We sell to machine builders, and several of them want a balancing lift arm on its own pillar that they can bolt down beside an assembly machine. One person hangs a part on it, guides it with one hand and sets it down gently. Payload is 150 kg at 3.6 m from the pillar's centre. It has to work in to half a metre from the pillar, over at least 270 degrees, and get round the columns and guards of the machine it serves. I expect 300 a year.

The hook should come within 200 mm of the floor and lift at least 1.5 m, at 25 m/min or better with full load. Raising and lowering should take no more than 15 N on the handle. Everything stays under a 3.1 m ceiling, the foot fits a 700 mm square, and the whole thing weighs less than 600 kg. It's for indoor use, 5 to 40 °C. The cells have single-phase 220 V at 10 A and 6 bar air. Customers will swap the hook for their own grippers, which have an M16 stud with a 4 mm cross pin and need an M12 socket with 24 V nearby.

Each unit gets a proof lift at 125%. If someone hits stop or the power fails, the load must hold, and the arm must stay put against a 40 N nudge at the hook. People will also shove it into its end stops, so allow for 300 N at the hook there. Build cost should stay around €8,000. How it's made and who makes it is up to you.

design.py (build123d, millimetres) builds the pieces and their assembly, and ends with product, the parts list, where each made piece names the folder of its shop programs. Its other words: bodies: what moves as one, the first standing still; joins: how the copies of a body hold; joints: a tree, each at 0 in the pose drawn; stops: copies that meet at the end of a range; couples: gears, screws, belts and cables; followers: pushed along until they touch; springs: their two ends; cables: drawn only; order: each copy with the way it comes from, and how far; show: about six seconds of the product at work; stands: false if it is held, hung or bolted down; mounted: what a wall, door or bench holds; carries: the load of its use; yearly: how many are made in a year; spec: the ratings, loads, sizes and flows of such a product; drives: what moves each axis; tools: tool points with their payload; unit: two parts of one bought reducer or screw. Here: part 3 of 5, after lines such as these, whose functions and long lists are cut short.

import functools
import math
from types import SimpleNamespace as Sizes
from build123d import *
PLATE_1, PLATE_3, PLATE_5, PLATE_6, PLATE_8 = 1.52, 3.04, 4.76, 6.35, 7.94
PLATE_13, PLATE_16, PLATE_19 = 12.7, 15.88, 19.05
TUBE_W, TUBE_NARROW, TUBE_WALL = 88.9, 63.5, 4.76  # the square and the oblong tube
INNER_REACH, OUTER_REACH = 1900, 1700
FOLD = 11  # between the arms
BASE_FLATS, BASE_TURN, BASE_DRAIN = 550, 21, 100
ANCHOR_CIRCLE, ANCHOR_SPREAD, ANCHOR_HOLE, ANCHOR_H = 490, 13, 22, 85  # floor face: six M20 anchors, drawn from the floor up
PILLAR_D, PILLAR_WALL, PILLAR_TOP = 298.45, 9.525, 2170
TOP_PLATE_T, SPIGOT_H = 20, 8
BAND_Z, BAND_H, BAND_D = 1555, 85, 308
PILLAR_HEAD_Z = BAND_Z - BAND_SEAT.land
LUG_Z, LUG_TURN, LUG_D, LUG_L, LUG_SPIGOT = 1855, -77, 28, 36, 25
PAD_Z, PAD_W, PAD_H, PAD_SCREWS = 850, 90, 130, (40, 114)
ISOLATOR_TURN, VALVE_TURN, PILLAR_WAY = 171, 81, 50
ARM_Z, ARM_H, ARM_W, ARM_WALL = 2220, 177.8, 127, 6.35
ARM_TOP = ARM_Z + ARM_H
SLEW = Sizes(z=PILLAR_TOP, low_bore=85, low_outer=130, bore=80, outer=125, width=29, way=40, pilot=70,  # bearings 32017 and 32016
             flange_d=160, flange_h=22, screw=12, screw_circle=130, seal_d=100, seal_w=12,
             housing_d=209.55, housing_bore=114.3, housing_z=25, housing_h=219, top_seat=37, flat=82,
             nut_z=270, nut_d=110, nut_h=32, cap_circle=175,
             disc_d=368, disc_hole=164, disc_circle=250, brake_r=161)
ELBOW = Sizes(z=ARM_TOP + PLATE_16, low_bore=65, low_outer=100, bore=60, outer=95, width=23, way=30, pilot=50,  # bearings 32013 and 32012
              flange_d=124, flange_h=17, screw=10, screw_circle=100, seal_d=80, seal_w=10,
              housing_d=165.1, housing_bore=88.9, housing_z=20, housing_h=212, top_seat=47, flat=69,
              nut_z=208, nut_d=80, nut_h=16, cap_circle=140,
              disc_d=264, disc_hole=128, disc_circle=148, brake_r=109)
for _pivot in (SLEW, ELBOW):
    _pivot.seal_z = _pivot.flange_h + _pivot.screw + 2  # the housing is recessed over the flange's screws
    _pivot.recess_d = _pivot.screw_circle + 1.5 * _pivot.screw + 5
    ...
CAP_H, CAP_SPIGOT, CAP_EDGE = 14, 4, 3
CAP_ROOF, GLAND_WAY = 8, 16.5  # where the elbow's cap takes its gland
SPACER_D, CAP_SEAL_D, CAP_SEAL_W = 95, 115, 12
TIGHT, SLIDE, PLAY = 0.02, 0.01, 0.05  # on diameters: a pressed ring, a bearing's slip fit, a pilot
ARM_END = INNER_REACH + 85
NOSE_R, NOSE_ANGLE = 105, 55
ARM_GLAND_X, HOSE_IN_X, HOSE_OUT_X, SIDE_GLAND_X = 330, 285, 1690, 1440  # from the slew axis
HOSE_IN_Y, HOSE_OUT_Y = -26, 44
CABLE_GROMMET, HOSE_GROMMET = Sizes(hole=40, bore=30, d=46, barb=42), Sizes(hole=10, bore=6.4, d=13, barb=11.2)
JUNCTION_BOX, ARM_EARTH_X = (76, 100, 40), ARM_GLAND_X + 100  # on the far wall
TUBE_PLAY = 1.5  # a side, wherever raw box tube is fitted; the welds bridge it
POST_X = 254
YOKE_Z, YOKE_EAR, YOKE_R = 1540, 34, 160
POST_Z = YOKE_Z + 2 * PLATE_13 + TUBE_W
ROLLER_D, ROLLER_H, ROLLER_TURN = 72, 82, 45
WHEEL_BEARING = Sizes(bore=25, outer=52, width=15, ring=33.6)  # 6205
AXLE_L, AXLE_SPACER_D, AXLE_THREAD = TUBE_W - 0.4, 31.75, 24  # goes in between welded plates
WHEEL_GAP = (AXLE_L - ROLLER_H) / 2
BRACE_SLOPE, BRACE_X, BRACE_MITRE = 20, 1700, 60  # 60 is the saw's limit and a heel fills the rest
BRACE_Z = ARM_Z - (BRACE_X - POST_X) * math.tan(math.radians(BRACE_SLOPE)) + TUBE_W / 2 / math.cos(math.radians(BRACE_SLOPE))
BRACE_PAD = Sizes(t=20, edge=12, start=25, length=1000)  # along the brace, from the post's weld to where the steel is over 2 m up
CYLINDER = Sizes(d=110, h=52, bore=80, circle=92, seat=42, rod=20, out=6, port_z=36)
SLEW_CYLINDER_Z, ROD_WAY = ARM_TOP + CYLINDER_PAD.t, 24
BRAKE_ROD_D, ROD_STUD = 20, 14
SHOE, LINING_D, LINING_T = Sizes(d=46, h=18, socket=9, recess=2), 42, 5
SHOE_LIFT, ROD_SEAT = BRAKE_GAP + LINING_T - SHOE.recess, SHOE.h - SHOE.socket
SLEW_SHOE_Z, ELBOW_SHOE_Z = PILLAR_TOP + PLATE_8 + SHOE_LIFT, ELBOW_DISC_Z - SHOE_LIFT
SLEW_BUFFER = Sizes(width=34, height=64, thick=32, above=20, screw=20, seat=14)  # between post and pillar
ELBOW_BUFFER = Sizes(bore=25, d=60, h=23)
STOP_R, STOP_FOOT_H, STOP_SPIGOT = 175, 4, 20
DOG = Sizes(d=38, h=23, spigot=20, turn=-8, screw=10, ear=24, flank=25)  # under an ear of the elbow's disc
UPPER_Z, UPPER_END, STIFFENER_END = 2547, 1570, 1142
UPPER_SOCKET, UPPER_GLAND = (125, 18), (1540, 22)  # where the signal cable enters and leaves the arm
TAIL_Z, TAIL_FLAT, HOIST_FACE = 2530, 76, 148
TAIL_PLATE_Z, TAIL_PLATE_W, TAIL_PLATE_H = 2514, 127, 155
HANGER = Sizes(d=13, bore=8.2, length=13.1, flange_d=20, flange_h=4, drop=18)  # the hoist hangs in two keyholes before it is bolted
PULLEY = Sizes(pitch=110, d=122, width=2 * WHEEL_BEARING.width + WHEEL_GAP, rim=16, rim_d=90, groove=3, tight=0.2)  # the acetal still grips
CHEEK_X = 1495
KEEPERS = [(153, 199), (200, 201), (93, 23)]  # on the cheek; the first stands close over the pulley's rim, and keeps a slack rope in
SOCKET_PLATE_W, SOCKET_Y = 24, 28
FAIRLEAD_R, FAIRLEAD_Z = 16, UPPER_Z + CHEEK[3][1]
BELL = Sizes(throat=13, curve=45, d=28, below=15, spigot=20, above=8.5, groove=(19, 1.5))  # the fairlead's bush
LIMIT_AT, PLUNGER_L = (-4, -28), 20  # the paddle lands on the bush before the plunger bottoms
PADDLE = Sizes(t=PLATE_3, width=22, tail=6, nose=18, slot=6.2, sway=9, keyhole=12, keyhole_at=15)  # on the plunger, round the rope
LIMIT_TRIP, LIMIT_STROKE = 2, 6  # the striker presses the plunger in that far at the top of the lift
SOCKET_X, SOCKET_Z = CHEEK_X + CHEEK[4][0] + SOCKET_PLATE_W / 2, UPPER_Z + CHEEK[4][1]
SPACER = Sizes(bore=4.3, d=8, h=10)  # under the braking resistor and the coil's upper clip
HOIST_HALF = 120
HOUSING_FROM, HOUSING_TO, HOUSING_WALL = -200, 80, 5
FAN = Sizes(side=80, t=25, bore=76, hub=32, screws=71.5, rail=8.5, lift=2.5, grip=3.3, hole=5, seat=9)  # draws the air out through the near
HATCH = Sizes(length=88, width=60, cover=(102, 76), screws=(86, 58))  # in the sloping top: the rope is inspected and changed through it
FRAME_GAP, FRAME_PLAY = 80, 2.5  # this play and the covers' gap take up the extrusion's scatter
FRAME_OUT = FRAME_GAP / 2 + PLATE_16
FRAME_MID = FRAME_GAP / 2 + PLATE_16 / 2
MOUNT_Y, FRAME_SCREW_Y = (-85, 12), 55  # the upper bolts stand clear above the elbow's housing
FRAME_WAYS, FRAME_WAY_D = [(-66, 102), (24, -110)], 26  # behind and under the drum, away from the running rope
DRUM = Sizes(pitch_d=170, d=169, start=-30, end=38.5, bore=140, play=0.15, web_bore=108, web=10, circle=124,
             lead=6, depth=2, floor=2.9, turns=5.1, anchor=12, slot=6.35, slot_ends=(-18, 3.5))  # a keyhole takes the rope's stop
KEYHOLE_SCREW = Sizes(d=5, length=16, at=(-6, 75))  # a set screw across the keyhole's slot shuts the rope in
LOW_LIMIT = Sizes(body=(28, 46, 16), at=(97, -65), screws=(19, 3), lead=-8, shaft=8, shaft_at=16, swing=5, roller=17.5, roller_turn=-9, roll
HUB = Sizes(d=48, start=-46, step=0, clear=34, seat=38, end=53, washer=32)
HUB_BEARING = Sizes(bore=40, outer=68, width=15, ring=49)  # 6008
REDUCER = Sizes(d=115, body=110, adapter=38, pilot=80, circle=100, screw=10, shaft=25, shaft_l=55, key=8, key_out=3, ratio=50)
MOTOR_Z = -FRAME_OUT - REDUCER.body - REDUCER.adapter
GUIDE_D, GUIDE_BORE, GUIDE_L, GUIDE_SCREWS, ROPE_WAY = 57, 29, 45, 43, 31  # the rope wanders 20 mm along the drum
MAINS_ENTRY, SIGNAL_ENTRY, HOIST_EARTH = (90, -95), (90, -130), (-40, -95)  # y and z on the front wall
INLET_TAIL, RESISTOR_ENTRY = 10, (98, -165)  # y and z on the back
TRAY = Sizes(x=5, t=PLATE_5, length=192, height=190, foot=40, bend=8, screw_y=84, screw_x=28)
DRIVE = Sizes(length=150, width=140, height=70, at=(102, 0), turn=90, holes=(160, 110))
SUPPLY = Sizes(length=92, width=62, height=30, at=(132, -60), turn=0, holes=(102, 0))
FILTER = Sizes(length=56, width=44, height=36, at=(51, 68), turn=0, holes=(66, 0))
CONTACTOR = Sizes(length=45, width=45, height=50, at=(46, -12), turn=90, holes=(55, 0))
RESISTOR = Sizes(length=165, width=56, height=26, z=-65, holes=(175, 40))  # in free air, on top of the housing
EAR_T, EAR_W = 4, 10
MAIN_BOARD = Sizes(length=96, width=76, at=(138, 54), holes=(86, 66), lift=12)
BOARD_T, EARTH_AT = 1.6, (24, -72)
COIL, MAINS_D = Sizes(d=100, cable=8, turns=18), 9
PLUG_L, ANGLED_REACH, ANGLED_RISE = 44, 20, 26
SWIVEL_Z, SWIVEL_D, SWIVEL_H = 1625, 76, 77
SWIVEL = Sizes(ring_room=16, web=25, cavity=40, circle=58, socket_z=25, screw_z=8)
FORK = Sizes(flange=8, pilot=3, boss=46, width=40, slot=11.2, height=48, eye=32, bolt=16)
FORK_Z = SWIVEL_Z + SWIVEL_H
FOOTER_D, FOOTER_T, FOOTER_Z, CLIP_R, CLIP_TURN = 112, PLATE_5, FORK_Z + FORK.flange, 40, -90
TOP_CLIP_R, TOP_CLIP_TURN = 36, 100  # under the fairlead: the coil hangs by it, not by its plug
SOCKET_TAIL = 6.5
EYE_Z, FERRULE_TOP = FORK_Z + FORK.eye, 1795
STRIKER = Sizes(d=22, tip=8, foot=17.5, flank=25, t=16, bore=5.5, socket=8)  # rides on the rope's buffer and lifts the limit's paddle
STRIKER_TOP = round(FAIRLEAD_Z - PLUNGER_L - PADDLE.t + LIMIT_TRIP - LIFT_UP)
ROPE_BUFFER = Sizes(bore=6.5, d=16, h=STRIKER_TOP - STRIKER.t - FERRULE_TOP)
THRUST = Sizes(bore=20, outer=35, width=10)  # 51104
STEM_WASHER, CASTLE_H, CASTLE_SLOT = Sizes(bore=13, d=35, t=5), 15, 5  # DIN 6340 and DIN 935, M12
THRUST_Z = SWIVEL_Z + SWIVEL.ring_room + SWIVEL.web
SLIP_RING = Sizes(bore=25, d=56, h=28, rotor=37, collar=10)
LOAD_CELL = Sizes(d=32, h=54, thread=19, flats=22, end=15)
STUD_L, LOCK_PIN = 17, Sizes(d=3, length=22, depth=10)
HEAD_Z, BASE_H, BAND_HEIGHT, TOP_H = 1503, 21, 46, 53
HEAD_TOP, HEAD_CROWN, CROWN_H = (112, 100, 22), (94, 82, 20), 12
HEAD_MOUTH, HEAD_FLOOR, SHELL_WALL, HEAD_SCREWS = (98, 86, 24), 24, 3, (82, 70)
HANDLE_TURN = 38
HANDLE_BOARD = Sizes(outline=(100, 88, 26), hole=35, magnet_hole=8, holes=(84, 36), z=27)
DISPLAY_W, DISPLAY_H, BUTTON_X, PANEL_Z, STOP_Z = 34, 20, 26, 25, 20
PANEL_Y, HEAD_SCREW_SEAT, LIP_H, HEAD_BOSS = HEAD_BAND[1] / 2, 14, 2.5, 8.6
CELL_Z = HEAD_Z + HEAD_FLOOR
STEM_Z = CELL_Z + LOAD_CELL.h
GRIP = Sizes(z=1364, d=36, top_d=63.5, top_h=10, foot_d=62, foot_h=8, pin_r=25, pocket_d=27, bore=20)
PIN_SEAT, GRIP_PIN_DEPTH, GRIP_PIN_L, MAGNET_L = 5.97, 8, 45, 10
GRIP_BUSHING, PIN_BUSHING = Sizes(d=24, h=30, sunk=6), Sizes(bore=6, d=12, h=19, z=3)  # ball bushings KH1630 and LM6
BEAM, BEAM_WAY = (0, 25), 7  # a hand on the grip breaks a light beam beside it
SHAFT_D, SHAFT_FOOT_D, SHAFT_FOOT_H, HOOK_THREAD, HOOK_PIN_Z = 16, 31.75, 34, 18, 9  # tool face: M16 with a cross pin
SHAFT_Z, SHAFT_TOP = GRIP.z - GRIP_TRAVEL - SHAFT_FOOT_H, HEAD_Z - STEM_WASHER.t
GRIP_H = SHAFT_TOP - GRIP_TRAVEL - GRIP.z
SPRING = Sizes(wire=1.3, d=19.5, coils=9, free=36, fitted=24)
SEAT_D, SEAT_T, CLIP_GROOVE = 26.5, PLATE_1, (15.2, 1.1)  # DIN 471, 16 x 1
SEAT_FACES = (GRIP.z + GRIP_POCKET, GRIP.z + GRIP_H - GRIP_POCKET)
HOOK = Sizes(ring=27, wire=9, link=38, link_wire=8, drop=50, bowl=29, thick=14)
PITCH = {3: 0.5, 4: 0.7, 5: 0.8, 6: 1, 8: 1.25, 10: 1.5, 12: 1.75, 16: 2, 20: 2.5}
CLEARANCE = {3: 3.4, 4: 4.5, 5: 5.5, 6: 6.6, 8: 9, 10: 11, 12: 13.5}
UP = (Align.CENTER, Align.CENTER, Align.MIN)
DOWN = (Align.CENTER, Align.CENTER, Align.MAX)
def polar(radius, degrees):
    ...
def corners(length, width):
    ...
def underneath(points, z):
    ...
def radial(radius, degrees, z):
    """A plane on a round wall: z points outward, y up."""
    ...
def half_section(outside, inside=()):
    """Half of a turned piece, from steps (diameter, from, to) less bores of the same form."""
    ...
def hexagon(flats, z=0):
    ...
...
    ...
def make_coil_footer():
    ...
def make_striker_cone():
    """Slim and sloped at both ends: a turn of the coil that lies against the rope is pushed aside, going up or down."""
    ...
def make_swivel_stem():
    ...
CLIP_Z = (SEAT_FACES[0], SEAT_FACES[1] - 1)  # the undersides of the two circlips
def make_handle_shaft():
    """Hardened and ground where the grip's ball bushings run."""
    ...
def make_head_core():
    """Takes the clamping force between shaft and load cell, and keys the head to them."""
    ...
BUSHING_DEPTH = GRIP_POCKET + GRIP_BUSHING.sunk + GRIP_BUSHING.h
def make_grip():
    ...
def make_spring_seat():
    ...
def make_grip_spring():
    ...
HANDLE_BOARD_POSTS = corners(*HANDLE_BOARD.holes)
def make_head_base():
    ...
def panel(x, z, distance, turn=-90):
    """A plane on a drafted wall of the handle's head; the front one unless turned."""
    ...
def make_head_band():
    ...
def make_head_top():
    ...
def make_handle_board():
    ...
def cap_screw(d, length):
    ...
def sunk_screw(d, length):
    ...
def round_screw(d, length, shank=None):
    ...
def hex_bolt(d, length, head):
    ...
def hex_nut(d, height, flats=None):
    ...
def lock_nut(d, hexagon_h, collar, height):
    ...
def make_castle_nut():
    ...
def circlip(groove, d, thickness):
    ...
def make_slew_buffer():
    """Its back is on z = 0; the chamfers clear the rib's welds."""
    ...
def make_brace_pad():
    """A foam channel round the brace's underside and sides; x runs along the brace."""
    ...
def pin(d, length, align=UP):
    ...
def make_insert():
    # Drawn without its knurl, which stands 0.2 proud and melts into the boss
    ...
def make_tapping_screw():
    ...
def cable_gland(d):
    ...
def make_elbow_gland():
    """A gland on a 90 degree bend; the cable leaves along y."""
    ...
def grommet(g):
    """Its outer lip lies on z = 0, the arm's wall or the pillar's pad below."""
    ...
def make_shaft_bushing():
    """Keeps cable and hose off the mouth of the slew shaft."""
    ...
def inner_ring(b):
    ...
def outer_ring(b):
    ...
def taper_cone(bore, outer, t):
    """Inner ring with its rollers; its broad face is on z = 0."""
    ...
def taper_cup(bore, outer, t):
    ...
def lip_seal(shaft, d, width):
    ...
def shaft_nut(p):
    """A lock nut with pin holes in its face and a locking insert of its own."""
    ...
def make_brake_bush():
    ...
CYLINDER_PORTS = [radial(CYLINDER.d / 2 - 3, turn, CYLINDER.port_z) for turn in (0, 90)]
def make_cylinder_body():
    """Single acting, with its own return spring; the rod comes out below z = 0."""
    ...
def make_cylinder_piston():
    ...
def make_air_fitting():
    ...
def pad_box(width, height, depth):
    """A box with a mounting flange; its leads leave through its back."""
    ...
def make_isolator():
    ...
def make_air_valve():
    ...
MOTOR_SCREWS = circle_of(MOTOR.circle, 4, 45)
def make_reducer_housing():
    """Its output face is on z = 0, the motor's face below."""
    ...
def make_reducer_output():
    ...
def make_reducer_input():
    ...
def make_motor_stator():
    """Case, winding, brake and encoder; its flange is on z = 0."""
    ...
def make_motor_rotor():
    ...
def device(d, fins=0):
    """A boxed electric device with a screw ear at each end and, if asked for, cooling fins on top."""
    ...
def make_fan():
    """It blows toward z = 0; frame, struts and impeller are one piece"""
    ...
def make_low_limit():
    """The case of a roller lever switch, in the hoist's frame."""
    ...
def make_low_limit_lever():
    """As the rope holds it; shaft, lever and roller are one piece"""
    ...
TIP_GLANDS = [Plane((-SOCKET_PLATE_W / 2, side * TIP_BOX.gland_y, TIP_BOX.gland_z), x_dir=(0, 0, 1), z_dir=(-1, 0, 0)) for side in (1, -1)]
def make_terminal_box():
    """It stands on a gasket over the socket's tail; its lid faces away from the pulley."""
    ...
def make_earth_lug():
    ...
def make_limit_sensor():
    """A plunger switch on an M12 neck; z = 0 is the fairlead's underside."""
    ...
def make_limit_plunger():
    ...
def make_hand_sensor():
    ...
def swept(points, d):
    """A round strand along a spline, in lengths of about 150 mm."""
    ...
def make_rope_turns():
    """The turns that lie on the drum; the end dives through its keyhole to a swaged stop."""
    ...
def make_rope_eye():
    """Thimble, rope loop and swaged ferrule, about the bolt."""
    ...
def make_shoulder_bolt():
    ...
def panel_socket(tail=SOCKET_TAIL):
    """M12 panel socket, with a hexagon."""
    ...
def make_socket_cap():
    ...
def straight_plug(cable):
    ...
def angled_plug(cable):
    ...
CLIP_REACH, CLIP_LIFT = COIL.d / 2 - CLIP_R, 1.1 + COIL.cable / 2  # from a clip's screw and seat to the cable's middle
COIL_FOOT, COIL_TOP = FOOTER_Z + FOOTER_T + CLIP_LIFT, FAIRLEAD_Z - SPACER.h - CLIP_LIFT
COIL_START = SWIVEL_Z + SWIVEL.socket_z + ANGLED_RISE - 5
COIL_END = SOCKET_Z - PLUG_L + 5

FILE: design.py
def make_coiled_cable():
    """From the swivel's plug up to the tip's, with a clip before each; its own weight opens the upper turns."""
    r, steps, out, rise = COIL.d / 2, 12, SWIVEL_SOCKET_FLAT + ANGLED_REACH, COIL_TOP - 2 - COIL_FOOT
    tail = [*[(out, 0, COIL_START + k) for k in (0, 3, 6, 9)], (out + 3, -2, COIL_START + 21), (*polar(out + 4, -12), COIL_FOOT - 9), (*polar(r + 6, -34), COIL_FOOT + 0.5)]
    flat = [(*polar(r, -turn), COIL_FOOT) for turn in range(60, 136, 15)]
    count = COIL.turns * steps - 10
    share = [(k + 1) / count for k in range(count)]
    turns = [(*polar(r, -135 - 30 * (k + 1)), COIL_FOOT + rise * (0.62 * s + 0.38 * s * s)) for k, s in enumerate(share)]
    x, y = SOCKET_X - OUTER_REACH, SOCKET_Y
    held = [(*polar(TOP_CLIP_R + CLIP_REACH, TOP_CLIP_TURN + turn), COIL_TOP) for turn in (32, 16, 8, 0, -8)]
    head = [(*polar(r - 4, 72), COIL_TOP + 5), (x, y + 4, COIL_TOP + 25), *[(x, y, COIL_END - k) for k in (12, 8, 4, 0)]]
    return swept([*tail, *flat, *turns, *held, *head], COIL.cable)


def make_cable_clip():
    """A P-clip: the screw on z, the cable along y."""
    reach, r = CLIP_REACH, COIL.cable / 2 + 0.1
    with BuildPart() as clip:
        with BuildSketch(Plane.XZ):
            with Locations((-5, 0)):
                Rectangle(reach + 5, 2, align=Align.MIN)
            with Locations((reach, r + 1)):
                Circle(r + 0.99)
                Circle(r + 0.1, mode=Mode.SUBTRACT)
        extrude(amount=4, both=True)
        drilled([(0, 0, 2)], CLEARANCE[4], 2)
    return clip.part


def make_slip_ring_stator():
    return make_ring(SLIP_RING.rotor + 0.2, SLIP_RING.d, SLIP_RING.h)


def make_slip_ring_rotor():
    s = SLIP_RING
    with BuildPart() as rotor:
        revolve(half_section([(s.rotor, -s.collar, s.h - 1)], [(s.bore, -s.collar, s.h)]))
        drilled([radial(s.rotor / 2, 0, -s.collar / 2)], 4, 8)
    return rotor.part


def make_load_cell():
    c = LOAD_CELL
    with BuildPart() as cell:
        extrude(hexagon(c.flats), c.h)
        revolve(half_section([(c.d, c.end, c.h - c.end)]))
        drilled([(0, 0, c.h), *underneath([(0, 0)], 0)], 12, c.thread)
        drilled([radial(c.flats / 2, 90, z - CELL_Z) for z in CELL_PIN_Z], LOCK_PIN.d, c.flats)
    return cell.part


def make_display():
    with BuildPart() as display:
        Box(DISPLAY_W, DISPLAY_H + 2, 1.5, align=UP)
        Box(DISPLAY_W - 6, DISPLAY_H - 4, 9, align=DOWN)
    return display.part


def make_push_button():
    with BuildPart() as button:
        revolve(half_section([(12, -12, 0), (9, -18, -12), (15, 0, 2), (10, 2, 3.5)]))
    return button.part


def make_stop_button():
    with BuildPart() as button:
        revolve(half_section([(16, -12, 0), (14, -20, -12), (20, 0, 4), (12, 4, 9), (26, 9, 17)]))
        fillet(rims(button, (26, 17)), 5)
    return button.part


EYE_DROP = 4 + (HOOK.ring + HOOK.wire) / 2 - 1
LINK_Z = SHAFT_Z - EYE_DROP - (HOOK.ring - HOOK.wire) / 2 - HOOK.link / 2
HOOK_Z = LINK_Z - HOOK.link / 2 - (HOOK.ring - HOOK.wire) / 2


def make_hook_eye():
    with BuildPart() as eye:
        revolve(half_section([(16, 0, 16), (28, -4, 0)]))
        with Locations(Plane.XZ * Pos(0, -EYE_DROP)):
            Torus(HOOK.ring / 2, HOOK.wire / 2)
        drilled([radial(8, 0, HOOK_PIN_Z)], 4, 16)
    return eye.part


def make_hook_link():
    width = HOOK.wire + 3 + HOOK.link_wire
    with BuildPart() as link:
        with BuildSketch(Plane.YZ, mode=Mode.PRIVATE) as middle:
            SlotOverall(HOOK.link + HOOK.link_wire, width, rotation=90)
        path = middle.sketch.wire()
        with BuildSketch(Plane(path @ 0, z_dir=path % 0)):
            Circle(HOOK.link_wire / 2)
        sweep(path=path)
    return link.part


def make_hook():
    """A self-locking eye hook, shut; the middle of its eye is the origin."""
    h = HOOK
    with BuildPart() as hook:
        with BuildSketch(Plane.XZ) as outline:
            with BuildLine():
                Spline((-7, -14), (-20, -27), (-h.bowl, -h.drop), (-19, -h.drop - 22), (0, -h.drop - h.bowl), (21, -h.drop - 20),
                       (h.bowl - 1, -h.drop), (20, -28), (7, -14))
                Line((7, -14), (-7, -14))
            make_face()
            with Locations((3, 1 - h.drop)):
                Ellipse(16, 19, mode=Mode.SUBTRACT)
        extrude(amount=h.thick / 2, both=True)
        fillet(hook.edges().filter_by(GeomType.LINE, reverse=True), 3)
        with Locations(Plane.XZ):
            Torus(h.ring / 2, h.wire / 2)
    return hook.part


# ======== Where things stand ========

FLIP = Rot(180, 0, 0)
BASE = Rot(0, 0, BASE_TURN)
PIVOT_1, PIVOT_2 = Pos(0, 0, SLEW.z), Pos(-INNER_REACH, 0, ELBOW.z)
LUG = Location(radial(PILLAR_D / 2, LUG_TURN, LUG_Z))
PADS = [Location(radial(PILLAR_D / 2, turn, PAD_Z)) for turn in (ISOLATOR_TURN, VALVE_TURN)]
PILLAR_LUG = Pos(0, 0, PLATE_19) * Location(PILLAR_EARTH) * Rot(0, 0, 90)
ARM = Pos(0, 0, ARM_Z + ARM_H / 2)
NOSE = ARM * Location(Plane((polar(NOSE_R - PLATE_3, NOSE_ANGLE)[0] - ARM_END, -ARM_W / 2, 0), x_dir=(-1, 0, 0), z_dir=(0, 1, 0)))
POST = Pos(TUBE_NARROW / 2 - POST_X, 0, 0)
BRACE = Location(Plane((-POST_X, 0, BRACE_Z), x_dir=(-polar(1, BRACE_SLOPE)[0], 0, polar(1, BRACE_SLOPE)[1]), z_dir=(0, 1, 0)))
AXLE_GAP = (TUBE_W - AXLE_L) / 2
ROLLER_AXLES = [Pos(x, y, YOKE_Z + PLATE_13) * Rot(0, 0, turn) for (x, y), turn in zip(ROLLERS, THROW_TURNS)]
AXLE_SCREWS = [Pos(x, y, YOKE_Z) * FLIP for x, y in AXLE_HOLES]
RIB = Pos(TUBE_NARROW + SLEW_BUFFER.width / 2 - POST_X, 0, LUG_Z + SLEW_BUFFER.above - SLEW_BUFFER.height / 2)
SLEW_BUFFERS = [RIB * Location(radial(PLATE_13 / 2, turn, 0)) for turn in (90, -90)]
ARM_COVERS = [ARM * Location(hole) for hole in ACCESS_HOLES]
JUNCTION, ARM_LUG = ARM * Location(BOX_HOLE), ARM * Location(ARM_EARTH) * Rot(0, 0, 180)
DIAPHRAGMS = [ARM * Pos(-INNER_REACH, 0, TUBE_PLAY) * Location(radial(ARM_W / 2 - PLATE_13, turn, 0)) for turn in (0, 180)]
CABLE_GROMMETS = [*[pad * Pos(0, 0, PLATE_6) for pad in PADS], JUNCTION, Pos(-INNER_REACH, 0, ARM_Z) * FLIP]
CYLINDERS = [Pos(-SLEW.brake_r, 0, SLEW_CYLINDER_Z) * Rot(0, 0, 90), Pos(ELBOW_BRAKE_X, 0, ARM_Z) * FLIP * Rot(0, 0, -90)]
SHOES = [Pos(-SLEW.brake_r, 0, SLEW_SHOE_Z), Pos(ELBOW_BRAKE_X, 0, ELBOW_SHOE_Z) * Rot(0, 180, 0)]
SHOE_SCREWS = [shoe * Location(SHOE_SCREW.offset((BRAKE_ROD_D - 0.1 - SHOE.d) / 2 + 12)) for shoe in SHOES]
FITTINGS = [CYLINDERS[0] * Location(CYLINDER_PORTS[0]), CYLINDERS[0] * Location(CYLINDER_PORTS[1]), CYLINDERS[1] * Location(CYLINDER_PORTS[1])]
ELBOW_STOP = Pos(STOP_R - INNER_REACH, 0, ARM_TOP)
UPPER = Pos(-INNER_REACH, 0, 0) * Rot(0, 0, -FOLD)
ELBOW_FOOT = UPPER * Pos(0, 0, ELBOW.z + ELBOW.housing_z)
ELBOW_CAP = UPPER * Pos(0, 0, ELBOW.z + ELBOW.top)
DOG_AT = ELBOW_FOOT * Pos(*ELBOW_DOG)
CAP_GLAND, ARM_SOCKET = ELBOW_CAP * Pos(0, 0, CAP_H), UPPER * Pos(*UPPER_SOCKET, UPPER_Z + TUBE_W)
TAIL = UPPER * Location(radial(TAIL_FLAT, 180, TAIL_Z + TUBE_W / 2))
STIFFENER = UPPER * Pos(0, 0, UPPER_Z - TUBE_NARROW / 2) * Rot(90, 0, 0)
TAIL_PLATE = UPPER * Location(radial(HOIST_FACE - PLATE_13, 180, TAIL_PLATE_Z + TAIL_PLATE_H / 2))
CHEEKS = UPPER * Pos(CHEEK_X, TUBE_W / 2, UPPER_Z) * Rot(90, 0, 0)
PULLEY_AXLE = CHEEKS * Pos(*CHEEK_AXLE, AXLE_GAP)
KEEPER_AXLES = [CHEEKS * Pos(x, y, AXLE_GAP) for x, y in KEEPERS]
TIP_SOCKET, TERMINAL_BOX = UPPER * Pos(SOCKET_X, SOCKET_Y, SOCKET_Z) * FLIP, UPPER * Pos(SOCKET_X, 0, SOCKET_Z + PLATE_5)
HOIST = UPPER * Pos(-HOIST_FACE - HOIST_HALF, 0, DRUM_Z) * Rot(90, 0, 0)
GEARBOX, SERVO = HOIST * Pos(0, 0, -FRAME_OUT), HOIST * Pos(0, 0, MOTOR_Z)
HATCH_AT, HANGERS = HOIST * Location(HATCH_FACE), [HOIST * Location(front(MOUNT_Y[0], side * FRAME_MID)) for side in (1, -1)]
GUIDE, MAINS_SOCKET = HOIST * Location(front(DRUM.pitch_d / 2, 0)), HOIST * Location(front(*MAINS_ENTRY))
INLET_NUT = MAINS_SOCKET * Pos(0, 0, -HOUSING_WALL) * FLIP
COVERS = [HOIST * Pos(0, 0, COVER_MOUTHS[0]), HOIST * Pos(0, 0, COVER_MOUTHS[1]) * FLIP]
FAN_AT = COVERS[0] * Location(FAN_SEAT) * FLIP
SHELF = HOIST * Location(Plane((TRAY.x, 0, FRAME_OUT), x_dir=(0, 0, 1), z_dir=(-1, 0, 0)))
DRIVE_AT = SHELF * Pos(*DRIVE.at) * Rot(0, 0, DRIVE.turn) * FLIP
SUPPLY_AT, FILTER_AT, CONTACTOR_AT = (SHELF * Pos(*d.at, TRAY.t) * Rot(0, 0, d.turn) for d in TRAY_DEVICES[1:])

RESISTOR_AT = HOIST * Location(RESISTOR_FACE.offset(SPACER.h))
DEVICES = [(DRIVE_AT, DRIVE), (SUPPLY_AT, SUPPLY), (FILTER_AT, FILTER), (CONTACTOR_AT, CONTACTOR)]
MAIN_BOARD_AT = SHELF * Pos(*MAIN_BOARD.at, MAIN_BOARD.lift)
EARTH_LUGS = [SHELF * Pos(*EARTH_AT, TRAY.t), PILLAR_LUG, ARM_LUG, TAIL * Location(TAIL_EARTH) * Rot(0, 0, 180), HOIST * Location(front(*HOIST_EARTH)) * Rot(0, 0, 90)]
ROPE = UPPER * Pos(OUTER_REACH, 0, 0)
FAIRLEAD = ROPE * Pos(0, 0, FAIRLEAD_Z)
LIMIT = FAIRLEAD * Pos(*LIMIT_AT)
PADDLE_AT = FAIRLEAD * Pos(0, 0, -PLUNGER_L - PADDLE.t) * Rot(0, 0, 180 + math.degrees(math.atan2(LIMIT_AT[1], LIMIT_AT[0])))
SWIVEL_SOCKET = ROPE * Location(radial(SWIVEL_SOCKET_FLAT, 0, SWIVEL_Z + SWIVEL.socket_z))
RING_SCREW = ROPE * Location(radial(SLIP_RING.d / 2 + 10, 120, SWIVEL_Z + SWIVEL.screw_z))
BOLT = ROPE * Location(radial(FORK.width / 2, -90, EYE_Z))
CLIPS = [ROPE * Rot(0, 0, CLIP_TURN) * Pos(CLIP_R, 0, FOOTER_Z + FOOTER_T), FAIRLEAD * Rot(0, 0, TOP_CLIP_TURN) * Pos(TOP_CLIP_R, 0, -SPACER.h) * FLIP]
HANDLE = ROPE * Rot(0, 0, HANDLE_TURN)
RING_Z = SWIVEL_Z + SWIVEL.ring_room - SLIP_RING.h
ROTOR_SCREW = HANDLE * Location(radial((SLIP_RING.bore - PLAY) / 2 + 6, 0, RING_Z - SLIP_RING.collar / 2))
HEAD = HANDLE * Pos(0, 0, HEAD_Z)
BAND, TOP = HEAD * Pos(0, 0, BASE_H), HEAD * Pos(0, 0, BASE_H + BAND_HEIGHT)
BUTTONS = [BAND * Location(panel(side * BUTTON_X, PANEL_Z, PANEL_Y)) for side in (-1, 1)]
DISPLAY = BAND * Location(panel(0, PANEL_Z, PANEL_Y))
STOP_BUTTON, TOOL_SOCKET = TOP * Location(panel(0, STOP_Z, HEAD_TOP[1] / 2)), TOP * Location(panel(0, STOP_Z, HEAD_TOP[0] / 2, 180))
HANDLE_BOARD_AT = HEAD * Pos(0, 0, HANDLE_BOARD.z)
GRIP_PIN = HANDLE * Pos(GRIP.pin_r, 0, GRIP.z + GRIP_H - GRIP_PIN_DEPTH)
GLANDS = [Pos(-ARM_GLAND_X, 0, ARM_TOP), ARM_COVERS[0] * Pos(0, 0, PLATE_5), HOIST * Location(front(*SIGNAL_ENTRY)), UPPER * Pos(*UPPER_GLAND, UPPER_Z + TUBE_W)]
SMALL_GLANDS = [HOIST * Location(RESISTOR_GLAND), *[TERMINAL_BOX * Location(place) for place in TIP_GLANDS]]
LOCK_PINS = [ROPE * Location(radial(LOCK_PIN.length / 2, 90, z)) for z in (*CELL_PIN_Z, CASTLE_PIN_Z)]


def each(frame, points, z=0, flip=False):
    return [frame * Pos(x, y, z) * (FLIP if flip else Pos()) for x, y in points]


def both_ends(axle, length, plate):
    """Places of the two screws that hold a bar between two plates."""
    return [axle * Pos(0, 0, length + plate), axle * Pos(0, 0, -plate) * FLIP]


def bearing_places(axle, width):
    start = (AXLE_L - width) / 2
    return [axle * Pos(0, 0, start), axle * Pos(0, 0, start + width - WHEEL_BEARING.width)]


def between_bearings(axle, width):
    return bearing_places(axle, width)[0] * Pos(0, 0, WHEEL_BEARING.width)


def spacer_places(axle, width):
    return [axle, axle * Pos(0, 0, (AXLE_L + width) / 2)]


def copies_at(places, piece):
    return [place * piece for place in places]


if __name__ == "__main__":
    SLEW_LOW, ELBOW_LOW = ((p.low_bore, p.low_outer, p.width) for p in (SLEW, ELBOW))
    SLEW_HIGH, ELBOW_HIGH = ((p.bore, p.outer, p.width) for p in (SLEW, ELBOW))
    ROLLER_BEARINGS = [place for axle in ROLLER_AXLES for place in bearing_places(axle, ROLLER_H)]
    WHEEL_BEARINGS = [*ROLLER_BEARINGS, *bearing_places(PULLEY_AXLE, PULLEY.width)]
    assembly = Compound(children=[
        BASE * make_base_plate(),  # Base plate-1
        Pos(0, 0, PLATE_19) * make_pillar(),  # Pillar-1
        *copies_at([BASE * Rot(0, 0, 60 * k) * Pos(PILLAR_D / 2, PLATE_13 / 2, PLATE_19) * Rot(90, 0, 0) for k in range(6)], make_gusset()),  # Gusset
        Pos(0, 0, BAND_Z) * make_track_band(),  # Track band-1
        Pos(0, 0, PILLAR_HEAD_Z) * make_pillar_head(),  # Pillar head-1
        Pos(0, 0, PILLAR_TOP - TOP_PLATE_T) * make_pillar_top(),  # Pillar top-1
        LUG * make_slew_stop(),  # Slew stop-1
        LUG * Pos(0, 0, LUG_L) * FLIP * pin(14, 2, DOWN),  # Stop bumper-1
        *copies_at(PADS, make_pillar_pad()),  # Pillar pad
        *copies_at(CABLE_GROMMETS, grommet(CABLE_GROMMET)),  # Cable grommet
        PADS[0] * Pos(0, 0, PLATE_6) * make_isolator(),  # Isolator-1
        PADS[1] * Pos(0, 0, PLATE_6) * make_air_valve(),  # Air valve-1
        *copies_at([p for box in CABLE_GROMMETS[:3] for p in each(box, corners(*PAD_SCREWS), 3)], round_screw(5, 8)),  # Pad screw
        *copies_at(each(BASE, ANCHORS, ANCHOR_H), pin(20, ANCHOR_H, DOWN)),  # Anchor stud
        *copies_at(each(BASE, ANCHORS, PLATE_19), make_ring(21, 37, 3)),  # Anchor washer
        *copies_at([*each(BASE, ANCHORS, PLATE_19 + 3), *each(BASE, ANCHORS, PLATE_19 + 21)], hex_nut(20, 18)),  # Anchor nut
        *copies_at(each(BASE, LEVELLERS, 50), hex_bolt(16, 50, 10)),  # Levelling screw
        *copies_at(each(BASE, LEVELLERS, PLATE_19), hex_nut(16, 8)),  # Levelling nut
        PIVOT_1 * make_slew_disc(),  # Slew disc-1
        *copies_at(each(PIVOT_1, SLEW_DISC_SCREWS, PLATE_8), sunk_screw(8, 25)),  # Slew disc screw
        PIVOT_1 * make_slew_shaft(),  # Slew shaft-1
        *copies_at(each(PIVOT_1, flange_screws(SLEW), SLEW.flange_h), cap_screw(SLEW.screw, 45)),  # Slew shaft screw
        PIVOT_1 * Pos(0, 0, SLEW.lower_z) * taper_cone(*SLEW_LOW),  # Slew cone-1
        PIVOT_1 * Pos(0, 0, SLEW.lower_z) * taper_cup(*SLEW_LOW),  # Slew cup-1
        PIVOT_1 * Pos(0, 0, SLEW.upper_z) * FLIP * taper_cone(*SLEW_HIGH),  # Slew top cone-1
        PIVOT_1 * Pos(0, 0, SLEW.upper_z) * FLIP * taper_cup(*SLEW_HIGH),  # Slew top cup-1
        PIVOT_1 * Pos(0, 0, SLEW.seal_z) * lip_seal(SLEW.seal_d, SLEW.low_outer, SLEW.seal_w),  # Slew seal-1
        PIVOT_1 * Pos(0, 0, SLEW.upper_z) * make_slew_spacer(),  # Slew spacer-1
        PIVOT_1 * Pos(0, 0, SLEW.nut_z) * shaft_nut(SLEW),  # Slew nut-1
        PIVOT_1 * Pos(0, 0, SLEW.housing_z) * make_head_housing(),  # Head housing-1
        PIVOT_1 * Pos(0, 0, SLEW.top) * make_head_cap(),  # Head cap-1
        PIVOT_1 * Pos(0, 0, SLEW.top - CAP_SPIGOT + CAP_SEAL_W) * FLIP * lip_seal(SPACER_D, CAP_SEAL_D, CAP_SEAL_W),  # Cap seal-1
        *copies_at([*each(PIVOT_1, cap_screws(SLEW), SLEW.top + CAP_H), *each(ELBOW_CAP, cap_screws(ELBOW), CAP_H)], sunk_screw(6, 25)),  # Cap screw
        ARM * make_lower_arm(),  # Lower arm-1
        *copies_at(DIAPHRAGMS, make_diaphragm()),  # Diaphragm
        ARM_COVERS[0] * make_gland_plate(),  # Gland plate-1
        ARM_COVERS[1] * make_arm_cover(),  # Arm cover-1
        *copies_at([ARM * Location(place.offset(PLATE_5)) for place in ACCESS_SCREWS], round_screw(6, 12)),  # Arm cover screw
        JUNCTION * pad_box(*JUNCTION_BOX),  # Junction box-1
        NOSE * Rot(0, 0, -NOSE_ANGLE) * make_nose_plate(),  # Nose plate-1
        *copies_at([NOSE, NOSE * Pos(0, 0, ARM_W - PLATE_6)], make_nose_cheek()),  # Nose cheek
        POST * Pos(0, 0, POST_Z) * make_drop_post(),  # Drop post-1
        RIB * Location(radial(-PLATE_13 / 2, 90, 0)) * make_stop_rib(),  # Stop rib-1
        *copies_at(SLEW_BUFFERS, make_slew_buffer()),  # Slew buffer
        *copies_at([place * Pos(0, -SLEW_BUFFER.screw, SLEW_BUFFER.seat) for place in SLEW_BUFFERS], cap_screw(6, 20)),  # Buffer screw
        POST * Pos(0, 0, YOKE_Z + PLATE_13) * make_yoke_web(),  # Yoke web-1
        Pos(0, 0, POST_Z - PLATE_13) * make_top_yoke(),  # Top yoke-1
        Pos(0, 0, YOKE_Z) * make_bottom_yoke(),  # Bottom yoke-1
        BRACE * make_brace(),  # Brace-1
        Pos(-BRACE_X, 0, ARM_Z) * FLIP * make_brace_heel(),  # Brace heel-1
        BRACE * Pos(BRACE_PAD.start, 0, 0) * make_brace_pad(),  # Brace pad-1
        *copies_at([axle * Pos(0, 0, WHEEL_GAP) for axle in ROLLER_AXLES], make_roller()),  # Roller
        *copies_at(ROLLER_AXLES, make_roller_axle()),  # Roller axle
        PULLEY_AXLE * make_wheel_axle(),  # Wheel axle-1
        *copies_at(WHEEL_BEARINGS, inner_ring(WHEEL_BEARING)),  # Wheel inner ring
        *copies_at(WHEEL_BEARINGS, outer_ring(WHEEL_BEARING)),  # Wheel outer ring
        *copies_at([*[p for axle in ROLLER_AXLES for p in spacer_places(axle, ROLLER_H)], between_bearings(PULLEY_AXLE, PULLEY.width)], make_wheel_spacer()),  # Wheel spacer
        *copies_at([between_bearings(axle, ROLLER_H) for axle in ROLLER_AXLES], make_roller_sleeve()),  # Roller sleeve
        *copies_at([*AXLE_SCREWS, DOG_AT], make_ring(10.5, 28, 4)),  # Thick washer
        *copies_at([place * Pos(0, 0, 4) for place in AXLE_SCREWS], cap_screw(10, 25)),  # Roller screw
        Pos(-SLEW.brake_r, 0, ARM_TOP) * make_cylinder_pad(),  # Cylinder pad-1
        *copies_at(CYLINDERS, make_cylinder_body()),  # Brake cylinder
        *copies_at(CYLINDERS, make_cylinder_piston()),  # Brake piston
        *copies_at([p for c in CYLINDERS for p in each(c, CYLINDER_SCREWS, CYLINDER.seat)], cap_screw(6, 50)),  # Cylinder screw
        *copies_at(FITTINGS, make_air_fitting()),  # Air fitting
        CYLINDERS[1] * Location(CYLINDER_PORTS[0]) * pin(5, 5, DOWN),  # Port plug-1
        *copies_at([Pos(-SLEW.brake_r, 0, ARM_Z) * FLIP, Pos(ELBOW_BRAKE_X, 0, ARM_TOP)], make_brake_bush()),  # Brake bush
        SHOES[0] * Pos(0, 0, ROD_SEAT) * make_slew_brake_rod(),  # Slew brake rod-1
        SHOES[1] * Pos(0, 0, ROD_SEAT) * make_elbow_brake_rod(),  # Elbow brake rod-1
        *copies_at(SHOES, make_brake_shoe()),  # Brake shoe
        *copies_at(SHOE_SCREWS, pin(5, 12, DOWN)),  # Shoe screw
        *copies_at([shoe * Pos(0, 0, SHOE.recess) for shoe in SHOES], make_brake_lining()),  # Brake lining
        *copies_at(GLANDS, cable_gland(16)),  # Gland
        *copies_at(SMALL_GLANDS, cable_gland(12)),  # Small gland
        PIVOT_1 * Pos(0, 0, SLEW.end) * make_shaft_bushing(),  # Shaft bushing-1
        *copies_at([Pos(-HOSE_IN_X, HOSE_IN_Y, ARM_TOP), Pos(-HOSE_OUT_X, HOSE_OUT_Y, ARM_Z) * FLIP], grommet(HOSE_GROMMET)),  # Hose grommet
        ELBOW_STOP * make_elbow_stop(),  # Elbow stop-1
        ELBOW_STOP * Pos(0, 0, STOP_FOOT_H) * make_ring(ELBOW_BUFFER.bore, ELBOW_BUFFER.d, ELBOW_BUFFER.h, 1.5),  # Elbow buffer-1
        PIVOT_2 * Pos(0, 0, -PLATE_16) * make_elbow_pad(),  # Elbow pad-1
        PIVOT_2 * make_elbow_shaft(),  # Elbow shaft-1
        *copies_at(each(PIVOT_2, flange_screws(ELBOW), ELBOW.flange_h), cap_screw(ELBOW.screw, 30)),  # Elbow shaft screw
        PIVOT_2 * Pos(0, 0, ELBOW.lower_z) * taper_cone(*ELBOW_LOW),  # Elbow cone-1
        PIVOT_2 * Pos(0, 0, ELBOW.lower_z) * taper_cup(*ELBOW_LOW),  # Elbow cup-1
        PIVOT_2 * Pos(0, 0, ELBOW.upper_z) * FLIP * taper_cone(*ELBOW_HIGH),  # Elbow top cone-1
        PIVOT_2 * Pos(0, 0, ELBOW.upper_z) * FLIP * taper_cup(*ELBOW_HIGH),  # Elbow top cup-1
        PIVOT_2 * Pos(0, 0, ELBOW.seal_z) * lip_seal(ELBOW.seal_d, ELBOW.low_outer, ELBOW.seal_w),  # Elbow seal-1
        PIVOT_2 * Pos(0, 0, ELBOW.nut_z) * shaft_nut(ELBOW),  # Elbow nut-1
        ELBOW_FOOT * make_elbow_housing(),  # Elbow housing-1
        ELBOW_CAP * make_elbow_cap(),  # Elbow cap-1
        ELBOW_FOOT * Pos(0, 0, -PLATE_8) * make_elbow_disc(),  # Elbow disc-1
        *copies_at(each(ELBOW_FOOT, ELBOW_DISC_SCREWS, -PLATE_8, True), sunk_screw(6, 20)),  # Elbow disc screw
        DOG_AT * Pos(0, 0, -PLATE_8) * make_stop_dog(),  # Stop dog-1
        DOG_AT * Pos(0, 0, 4) * cap_screw(DOG.screw, 30),  # Stop screw-1
        CAP_GLAND * make_elbow_gland(),  # Elbow gland-1
        CAP_GLAND * Pos(0, 0, -CAP_ROOF) * FLIP * hex_nut(16, 5, 22),  # Gland nut-1
        MAINS_SOCKET * panel_socket(INLET_TAIL),  # Mains socket-1
        MAINS_SOCKET * straight_plug(MAINS_D),  # Mains plug-1
        UPPER * Pos(0, 0, UPPER_Z + TUBE_W / 2) * make_upper_arm(),  # Upper arm-1
        STIFFENER * make_stiffener(),  # Stiffener-1
        STIFFENER * Location(Plane((STIFFENER_MID, 0, 0), x_dir=(1, 1, 0), z_dir=(1, -1, 0))) * make_stiffener_cap(),  # Stiffener cap-1
        TAIL * make_tail(),  # Tail-1
        TAIL_PLATE * make_tail_plate(),  # Tail plate-1
        *copies_at([CHEEKS * Pos(0, 0, TUBE_W), CHEEKS * Pos(0, 0, -PLATE_5)], make_tip_cheek()),  # Tip cheek
        UPPER * Pos(SOCKET_X, 0, SOCKET_Z) * make_socket_plate(),  # Socket plate-1
        TERMINAL_BOX * make_terminal_box(),  # Terminal box-1
        *copies_at(each(TERMINAL_BOX, TIP_BOX_SCREWS, -PLATE_5, True), round_screw(4, 10)),  # Box screw
        FAIRLEAD * make_fairlead(),  # Fairlead-1
        FAIRLEAD * make_fairlead_bush(),  # Fairlead bush-1
        FAIRLEAD * Pos(0, 0, PLATE_5 + 0.4) * circlip(BELL.groove[0], 24.2, 1.2),  # Bush clip-1
        LIMIT * make_limit_sensor(),  # Limit sensor-1
        LIMIT * make_limit_plunger(),  # Limit plunger-1
        PADDLE_AT * make_limit_paddle(),  # Limit paddle-1
        PADDLE_AT * Pos(-LIMIT_REACH, 0) * FLIP * round_screw(4, 10),  # Paddle screw-1
        *copies_at(KEEPER_AXLES, make_keeper()),  # Keeper
        *copies_at([p for axle in KEEPER_AXLES for p in both_ends(axle, AXLE_L, PLATE_5 + AXLE_GAP)], round_screw(6, 16)),  # Keeper screw
        PULLEY_AXLE * Pos(0, 0, (AXLE_L - PULLEY.width) / 2) * make_pulley(),  # Pulley-1
        *copies_at(spacer_places(PULLEY_AXLE, PULLEY.width), make_pulley_spacer()),  # Pulley spacer
        *copies_at(both_ends(PULLEY_AXLE, AXLE_L, PLATE_5 + AXLE_GAP), round_screw(10, 25)),  # Pulley screw
        *copies_at([TIP_SOCKET, SWIVEL_SOCKET, TOOL_SOCKET, ARM_SOCKET], panel_socket()),  # Socket
        TIP_SOCKET * straight_plug(COIL.cable),  # Straight plug-1
        TOOL_SOCKET * make_socket_cap(),  # Socket cap-1
        HOIST * make_hoist_housing(),  # Hoist housing-1
        *copies_at(COVERS, make_hoist_cover()),  # Hoist cover
        FAN_AT * make_fan(),  # Fan-1
        *copies_at(each(FAN_AT, FAN_SCREWS, -FAN.grip, True), round_screw(4, 35)),  # Fan screw
        *copies_at(each(FAN_AT, FAN_SCREWS, FAN.t), lock_nut(4, 3.2, 6.6, 5)),  # Fan nut
        *copies_at([HOIST * Location(flank(side, COVER_SEAT, z)) for side, z in COVER_SCREWS], round_screw(4, 10)),  # Cover screw
        HATCH_AT * make_hatch_cover(),  # Hatch cover-1
        *copies_at(each(HATCH_AT, corners(*HATCH.screws), PLATE_3), round_screw(4, 8)),  # Hatch screw
        *copies_at(HANGERS, make_hanger_bush()),  # Hanger bush
        *copies_at([*[place * Pos(0, 0, HANGER.length + HANGER.flange_h) for place in HANGERS], *each(TAIL_PLATE, TAIL_BOLTS, 0, True)], cap_screw(8, 35)),  # Hoist bolt
        *copies_at([HOIST * Location(front(*p)) for p in FRAME_SCREWS], sunk_screw(6, 16)),  # Housing screw
        GEARBOX * make_motor_plate(),  # Motor plate-1
        HOIST * Pos(0, 0, FRAME_GAP / 2) * make_bearing_plate(),  # Bearing plate-1
        *copies_at(each(HOIST, FRAME_POSTS, -FRAME_GAP / 2), make_frame_post()),  # Frame post
        *copies_at(each(HOIST, FRAME_WAYS), make_cable_duct()),  # Cable duct
        *copies_at(each(HOIST, FRAME_POSTS, -FRAME_GAP / 2), make_guard_sleeve()),  # Guard sleeve
        *copies_at([*each(HOIST, FRAME_POSTS, 8.5 - FRAME_OUT, True), *each(HOIST, FRAME_POSTS, FRAME_OUT - 8.5)], cap_screw(8, 20)),  # Post screw
        GEARBOX * make_reducer_housing(),  # Reducer housing-1
        GEARBOX * make_reducer_output(),  # Reducer output-1
        GEARBOX * make_reducer_input(),  # Reducer input-1
        *copies_at(each(GEARBOX, REDUCER_SCREWS, PLATE_16), cap_screw(REDUCER.screw, 30)),  # Reducer screw
        SERVO * make_motor_stator(),  # Motor stator-1
        SERVO * make_motor_rotor(),  # Motor rotor-1
        *copies_at(each(SERVO, MOTOR_SCREWS, -10, True), cap_screw(8, 25)),  # Motor screw
        HOIST * make_drum(),  # Drum-1
        HOIST * make_drive_disc(),  # Drive disc-1
        *copies_at(each(HOIST, DRUM_SCREWS, DRUM.web), cap_screw(6, 20)),  # Drum screw
        HOIST * make_hub_washer(),  # Hub washer-1
        HOIST * Pos(0, 0, PLATE_8) * cap_screw(10, 30),  # Hub screw-1
        HOIST * Pos(0, 0, HUB.seat) * inner_ring(HUB_BEARING),  # Hub inner ring-1
        HOIST * Pos(0, 0, HUB.seat) * outer_ring(HUB_BEARING),  # Hub outer ring-1
        HOIST * make_rope_turns(),  # Wire rope-1
        HOIST * KEYHOLE_SCREW_AT * pin(KEYHOLE_SCREW.d, KEYHOLE_SCREW.length, DOWN),  # Keyhole screw-1
        HOIST * make_low_limit(),  # Lower limit switch-1
        HOIST * make_low_limit_lever(),  # Lower limit lever-1
        *copies_at(each(HOIST, LOW_LIMIT_SCREWS, FRAME_GAP / 2 - LOW_LIMIT.body[2], True), cap_screw(4, 25)),  # Switch screw
        GUIDE * make_rope_guide(),  # Rope guide-1
        *copies_at(each(GUIDE, corners(GUIDE_SCREWS, 0), GUIDE_L - 5.5), cap_screw(5, 45)),  # Guide screw
        SHELF * make_tray(),  # Tray-1
        *copies_at(each(HOIST, TRAY_SCREWS, FRAME_OUT + TRAY.t), cap_screw(6, 16)),  # Tray screw
        DRIVE_AT * device(DRIVE, 10),  # Servo drive-1
        SUPPLY_AT * device(SUPPLY, 6),  # Power supply-1
        FILTER_AT * device(FILTER),  # Mains filter-1
        CONTACTOR_AT * device(CONTACTOR),  # Contactor-1
        RESISTOR_AT * device(RESISTOR, 3),  # Braking resistor-1
        *copies_at([p for at, d in DEVICES for p in each(at, corners(*d.holes), EAR_T)], round_screw(4, 8)),  # Device screw
        *copies_at(each(RESISTOR_AT, corners(*RESISTOR.holes), EAR_T), round_screw(4, 20)),  # Resistor screw
        *copies_at([*each(RESISTOR_AT, corners(*RESISTOR.holes), 0, True), CLIPS[1] * FLIP], make_ring(SPACER.bore, SPACER.d, SPACER.h)),  # Spacer
        *copies_at(EARTH_LUGS, make_earth_lug()),  # Earth lug
        *copies_at([lug * Pos(0, 0, 0.8) for lug in EARTH_LUGS], round_screw(4, 6)),  # Earth screw
        *copies_at(each(SHELF, MAIN_BOARD_POSTS), make_ring(3, 4.2, MAIN_BOARD.lift)),  # Standoff
        MAIN_BOARD_AT * make_main_board(),  # Main board-1

        *copies_at(each(SHELF, MAIN_BOARD_POSTS, MAIN_BOARD.lift + BOARD_T), round_screw(3, 6)),  # Main board screw
        ROPE * make_coiled_cable(),  # Coiled cable-1
        ROPE * Pos(0, 0, EYE_Z) * make_rope_eye(),  # Rope eye-1
        ROPE * Pos(0, 0, FERRULE_TOP) * make_ring(ROPE_BUFFER.bore, ROPE_BUFFER.d, ROPE_BUFFER.h),  # Rope buffer-1
        ROPE * Pos(0, 0, STRIKER_TOP - STRIKER.t) * make_striker_cone(),  # Striker cone-1
        BOLT * make_shoulder_bolt(),  # Shoulder bolt-1
        BOLT * Pos(0, 0, -FORK.width) * FLIP * lock_nut(12, 10.8, 16.9, 14.4),  # Bolt nut-1
        ROPE * Pos(0, 0, FORK_Z) * make_swivel_fork(),  # Swivel fork-1
        ROPE * Pos(0, 0, FOOTER_Z) * make_coil_footer(),  # Coil footer-1
        *copies_at(each(ROPE, FORK_SCREWS, FOOTER_Z + FOOTER_T), cap_screw(6, 25)),  # Fork screw
        *copies_at(CLIPS, make_cable_clip()),  # Cable clip
        CLIPS[0] * Pos(0, 0, 2) * round_screw(4, 6),  # Clip screw-1
        CLIPS[1] * Pos(0, 0, 2) * round_screw(4, 20),  # Top clip screw-1
        ROPE * Pos(0, 0, SWIVEL_Z) * make_swivel_housing(),  # Swivel housing-1
        *copies_at([SWIVEL_SOCKET, ARM_SOCKET], angled_plug(COIL.cable)),  # Angled plug
        ROPE * Pos(0, 0, THRUST_Z) * make_ring(THRUST.bore + 1, THRUST.outer, THRUST.width / 2),  # Thrust seat-1
        ROPE * Pos(0, 0, THRUST_Z + THRUST.width / 2) * make_ring(THRUST.bore, THRUST.outer - 0.2, THRUST.width / 2),  # Thrust race-1
        ROPE * Pos(0, 0, RING_Z) * make_slip_ring_stator(),  # Slip ring stator-1
        HANDLE * Pos(0, 0, RING_Z) * make_slip_ring_rotor(),  # Slip ring rotor-1
        RING_SCREW * pin(4, 10, DOWN),  # Stator screw-1
        ROTOR_SCREW * pin(4, 6, DOWN),  # Rotor screw-1
        ROPE * Pos(0, 0, STEM_Z) * make_swivel_stem(),  # Swivel stem-1
        *copies_at([ROPE * Pos(0, 0, z) for z in (THRUST_Z + THRUST.width, SHAFT_TOP)], make_ring(STEM_WASHER.bore, STEM_WASHER.d, STEM_WASHER.t)),  # Stem washer
        ROPE * Pos(0, 0, CASTLE_Z) * make_castle_nut(),  # Stem nut-1
        ROPE * Pos(0, 0, CELL_Z) * make_load_cell(),  # Load cell-1
        *copies_at(LOCK_PINS, pin(LOCK_PIN.d, LOCK_PIN.length, DOWN)),  # Lock pin
        ROPE * Pos(0, 0, SHAFT_Z) * make_handle_shaft(),  # Handle shaft-1
        HANDLE * Pos(0, 0, GRIP.z) * make_grip(),  # Grip-1
        *copies_at([HANDLE * Pos(0, 0, GRIP.z + z) for z in (BUSHING_DEPTH - GRIP_BUSHING.h, GRIP_H - BUSHING_DEPTH)], make_ring(SHAFT_D + 0.03, GRIP_BUSHING.d, GRIP_BUSHING.h, 0.5)),  # Grip bushing
        *copies_at([HANDLE * Pos(0, 0, z) for z in (SHAFT_Z + SHAFT_FOOT_H, SHAFT_TOP - SPRING.fitted)], make_grip_spring()),  # Grip spring
        *copies_at([HANDLE * Pos(0, 0, z) for z in (SEAT_FACES[0] - SEAT_T, SEAT_FACES[1])], make_spring_seat()),  # Spring seat
        *copies_at([HANDLE * Pos(0, 0, z) for z in CLIP_Z], circlip(CLIP_GROOVE[0], 19.6, 1)),  # Seat clip
        GRIP_PIN * pin(6, GRIP_PIN_L),  # Grip pin-1
        GRIP_PIN * Pos(0, 0, GRIP_PIN_L) * pin(6, MAGNET_L),  # Magnet-1
        HEAD * Pos(GRIP.pin_r, 0, PIN_BUSHING.z) * make_ring(PIN_BUSHING.bore + 0.04, PIN_BUSHING.d, PIN_BUSHING.h, 0.4),  # Pin bushing-1
        HEAD * Pos(*BEAM) * make_hand_sensor(),  # Hand sensor-1
        HEAD * Pos(*BEAM, SHELL_WALL) * hex_nut(8, 4),  # Sensor nut-1
        HANDLE * Pos(*BEAM, GRIP.z) * pin(6, GRIP.foot_h),  # Reflector-1
        HEAD * make_head_core(),  # Head core-1
        HEAD * make_head_base(),  # Head base-1
        BAND * make_head_band(),  # Head band-1
        TOP * make_head_top(),  # Head top-1
        *copies_at(each(TOP, corners(*HEAD_SCREWS), 0, True), make_insert()),  # Insert
        *copies_at(each(HEAD, corners(*HEAD_SCREWS), HEAD_SCREW_SEAT, True), cap_screw(4, 60)),  # Head screw
        HANDLE_BOARD_AT * make_handle_board(),  # Handle board-1
        *copies_at(each(HANDLE_BOARD_AT, HANDLE_BOARD_POSTS, BOARD_T), make_tapping_screw()),  # Handle board screw
        DISPLAY * make_display(),  # Display-1
        *copies_at(BUTTONS, make_push_button()),  # Push button
        *copies_at([*[b * Pos(0, 0, -SHELL_WALL) * FLIP for b in BUTTONS], TOOL_SOCKET * Pos(0, 0, -SHELL_WALL) * FLIP, LIMIT * FLIP, INLET_NUT], hex_nut(12, 3, 14)),  # Panel nut
        STOP_BUTTON * make_stop_button(),  # Stop button-1
        STOP_BUTTON * Pos(0, 0, -SHELL_WALL) * FLIP * hex_nut(16, 4, 19),  # Stop button nut-1
        ROPE * Pos(0, 0, SHAFT_Z) * make_hook_eye(),  # Hook eye-1
        ROPE * Location(radial(15, 0, SHAFT_Z + HOOK_PIN_Z)) * FLIP * pin(4, 30),  # Hook pin-1
        ROPE * Pos(0, 0, LINK_Z) * make_hook_link(),  # Hook link-1
        ROPE * Pos(0, 0, HOOK_Z) * make_hook(),  # Hook-1
    ])


# ======== The product ========

YELLOW, BLACK = "#e9a81c paint", "black paint"
STEEL, ALUMINIUM, ACETAL = "structural steel S355", "aluminium 6061-T6", "acetal (POM)"
Z_UP, Z_DOWN = [0, 0, 1], [0, 0, -1]


def at(frame, x=0, y=0, z=0):
    return [round(v, 3) for v in (frame * Pos(x, y, z)).position]


def way(frame, x=0, y=0, z=1):
    return [round(v, 6) for v in ((frame * Pos(x, y, z)).position - frame.position).normalized()]


def some(name, *numbers):
    """Copies by name: some("Gusset", 6) is the first six, some("Gland", 3, 4) the third to the fourth."""
    first, last = numbers if len(numbers) == 2 else (1, *numbers)
    return [f"{name}-{k}" for k in range(first, last + 1)]


def one(*names):
    return [f"{name}-1" for name in names]


def made(names, material, finish):
    return {name: {"folder": name.lower().replace(" ", "_"), "material": material, "finish": finish} for name in names}


def thread(d, start, end, pitch=None, male=False):
    return {"male": male, "d": d, "pitch": pitch or PITCH[d], "from": list(start), "to": list(end)}


def bought(name, finish, grams, material="steel", threads=()):
    return {"bought": name, "finish": finish, "grams": grams, "material": material, **({"threads": list(threads)} if threads else {})}


def standard(finish, **names):
    return {name.replace("_", " "): {"bought": size, "finish": finish} for name, size in names.items()}


TAPER_BEARINGS = {"Slew": ("32017, 85 x 130 x 29", 900, 450), "Slew top": ("32016, 80 x 125 x 29", 850, 430),  # grams of cone and cup
                  "Elbow": ("32013, 65 x 100 x 23", 420, 210), "Elbow top": ("32012, 60 x 95 x 23", 390, 200)}
AIR_CYLINDER = "single-acting short-stroke air cylinder, bore 80, stroke 8, spring return"
GEAR_UNIT = "planetary reducer size 120, two stages, ratio 50, 260 N m"
SERVO_MOTOR = "servo motor 220 V 1.5 kW, 4.77 N m at 3000 rpm, with 24 V 8 N m spring brake and absolute encoder"
HOOK_UNIT = "self-locking hook 1 t on a forged link and an M16 eye"  # the eye is drilled through the shaft's hole once it is tight
LIMIT_UNIT = f"plunger limit switch M12 x 1, positive opening contact 24 V 3 A, {LIMIT_TRIP} mm to trip, {LIMIT_STROKE} mm stroke, spring return, round plunger tapped M4"
LOW_LIMIT_UNIT = "roller lever limit switch 24 V 3 A, spring return, adjustable lever, 3 degrees between make and break, moulded-in lead"
RING_UNIT = "through-bore slip ring 25 x 56, 6 ways, 2 A"
THRUST_UNIT = "thrust ball bearing 51104, 20 x 35 x 10"
SOCKET_THREADS, INLET_THREADS = ([thread(12, (0, 0, 0), (0, 0, -tail), 1, True), thread(12, (0, 0, 3), (0, 0, 11), 1, True)] for tail in (SOCKET_TAIL, INLET_TAIL))
PLUG_THREADS = [thread(12, (0, 0, 3), (0, 0, 11), 1)]

PIECES = {
    **made(["Base plate", "Pillar", "Gusset", "Pillar head", "Pillar top", "Slew stop", "Pillar pad", "Head housing", "Lower arm", "Nose plate", "Nose cheek",
            "Drop post", "Yoke web", "Top yoke", "Bottom yoke", "Brace", "Brace heel", "Elbow stop", "Elbow pad", "Elbow housing", "Upper arm", "Stiffener",
            "Stiffener cap", "Tail", "Tail plate", "Tip cheek", "Socket plate", "Fairlead", "Stop rib", "Diaphragm", "Arm cover", "Gland plate", "Cylinder pad"], STEEL, YELLOW),
    **made(["Track band"], STEEL, "dark grey steel"),  # left bare, and oiled
    **made(["Slew disc", "Elbow disc", "Slew spacer", "Roller", "Hub washer", "Swivel fork"], "steel C45", "blackened steel"),
    **made(["Slew shaft", "Elbow shaft", "Swivel stem"], "alloy steel 42CrMo4", "blackened steel"),
    **made(["Handle shaft"], "alloy steel 42CrMo4", "zinc steel"),
    **made(["Wheel axle", "Roller axle", "Slew brake rod", "Elbow brake rod", "Drum", "Drive disc"], "steel C45", "blackened steel"),
    **made(["Wheel spacer", "Roller sleeve", "Pulley spacer", "Keeper", "Frame post", "Stop dog", "Brake shoe", "Hanger bush", "Head core"], "free-cutting steel 11SMnPb30", "zinc steel"),
    **made(["Head cap", "Elbow cap", "Motor plate", "Bearing plate"], ALUMINIUM, "aluminium"),
    **made(["Swivel housing"], ALUMINIUM, BLACK),
    **made(["Hoist housing"], "aluminium 6063-T6", BLACK),
    **made(["Hatch cover"], "aluminium 5052-H32", BLACK),
    **made(["Tray"], STEEL, "zinc steel"),
    **made(["Coil footer"], STEEL, BLACK),
    **made(["Pulley", "Guard sleeve", "Cable duct"], ACETAL, "white plastic"),
    **made(["Rope guide", "Grip", "Fairlead bush"], ACETAL, "black plastic"),
    **made(["Striker cone"], "free-cutting steel 11SMnPb30", "blackened steel"),
    **made(["Hoist cover"], "ABS V0", "#1d2a4d plastic"),
    **made(["Head base", "Head top"], "ABS", "#f0ad24 plastic"),
    **made(["Head band"], "ABS", "black plastic"),
    **made(["Grip spring", "Spring seat"], "stainless steel 304", "stainless steel"),
    **made(["Main board", "Handle board"], "FR4", "green"),
    **made(["Limit paddle"], "stainless steel 304", "stainless steel"),
    **standard("zinc steel", Anchor_stud=f"ROD M20x{ANCHOR_H}", Anchor_washer="ISO7089 M20", Anchor_nut="ISO4032 M20", Pad_screw="ISO7380 M5x8",
               Cap_screw="ISO10642 M6x25", Port_plug="ISO4026 M5x5", Hoist_bolt="ISO4762 M8x35", Arm_cover_screw="ISO7380 M6x12", Sensor_nut="ISO4035 M8x1",
               Device_screw="ISO7380 M4x8", Resistor_screw="ISO7380 M4x20", Earth_screw="ISO7380 M4x6", Standoff="STANDOFF M3x12",
               Main_board_screw="ISO7045 M3x6", Bolt_nut="ISO7040 M12",
               Box_screw="ISO7380 M4x10", Paddle_screw="ISO7380 M4x10", Fan_nut="ISO10511 M4", Top_clip_screw="ISO7380 M4x20",
               Clip_screw="ISO7380 M4x6", Handle_board_screw="TAPPING 2.9x9.5", Magnet=f"MAGNET 6x{MAGNET_L}"),
    **standard("steel", Wheel_inner_ring="BEARING 6205", Wheel_outer_ring="BEARING 6205"),
    "Grip pin": bought(f"hardened dowel pin ISO 8734 6 x {GRIP_PIN_L}", "steel", 10), "Hook pin": bought("spring pin ISO 8752 4 x 30", "blackened steel", 2),
    "Lock pin": bought(f"spring pin ISO 8752 {LOCK_PIN.d} x {LOCK_PIN.length}", "blackened steel", 1),
    "Stem nut": bought("castle nut DIN 935 M12", "zinc steel", 19, threads=[thread(12, (0, 0, 0), (0, 0, CASTLE_H))]),
    "Stem washer": bought("hardened washer DIN 6340 13 x 35 x 5", "blackened steel", 32),
    "Thick washer": bought("hardened washer DIN 6340 10.5 x 28 x 4", "blackened steel", 16),
    "Seat clip": {**bought("circlip DIN 471 16 x 1", "blackened steel", 0.8, "spring steel"), "flexible": True},
    "Bush clip": {**bought("circlip DIN 471 20 x 1.2", "blackened steel", 1.5, "spring steel"), "flexible": True},
    "Grip bushing": bought("linear ball bushing KH1630, 16 x 24 x 30", "steel", 28), "Pin bushing": bought("linear ball bushing LM6, 6 x 12 x 19", "steel", 8),
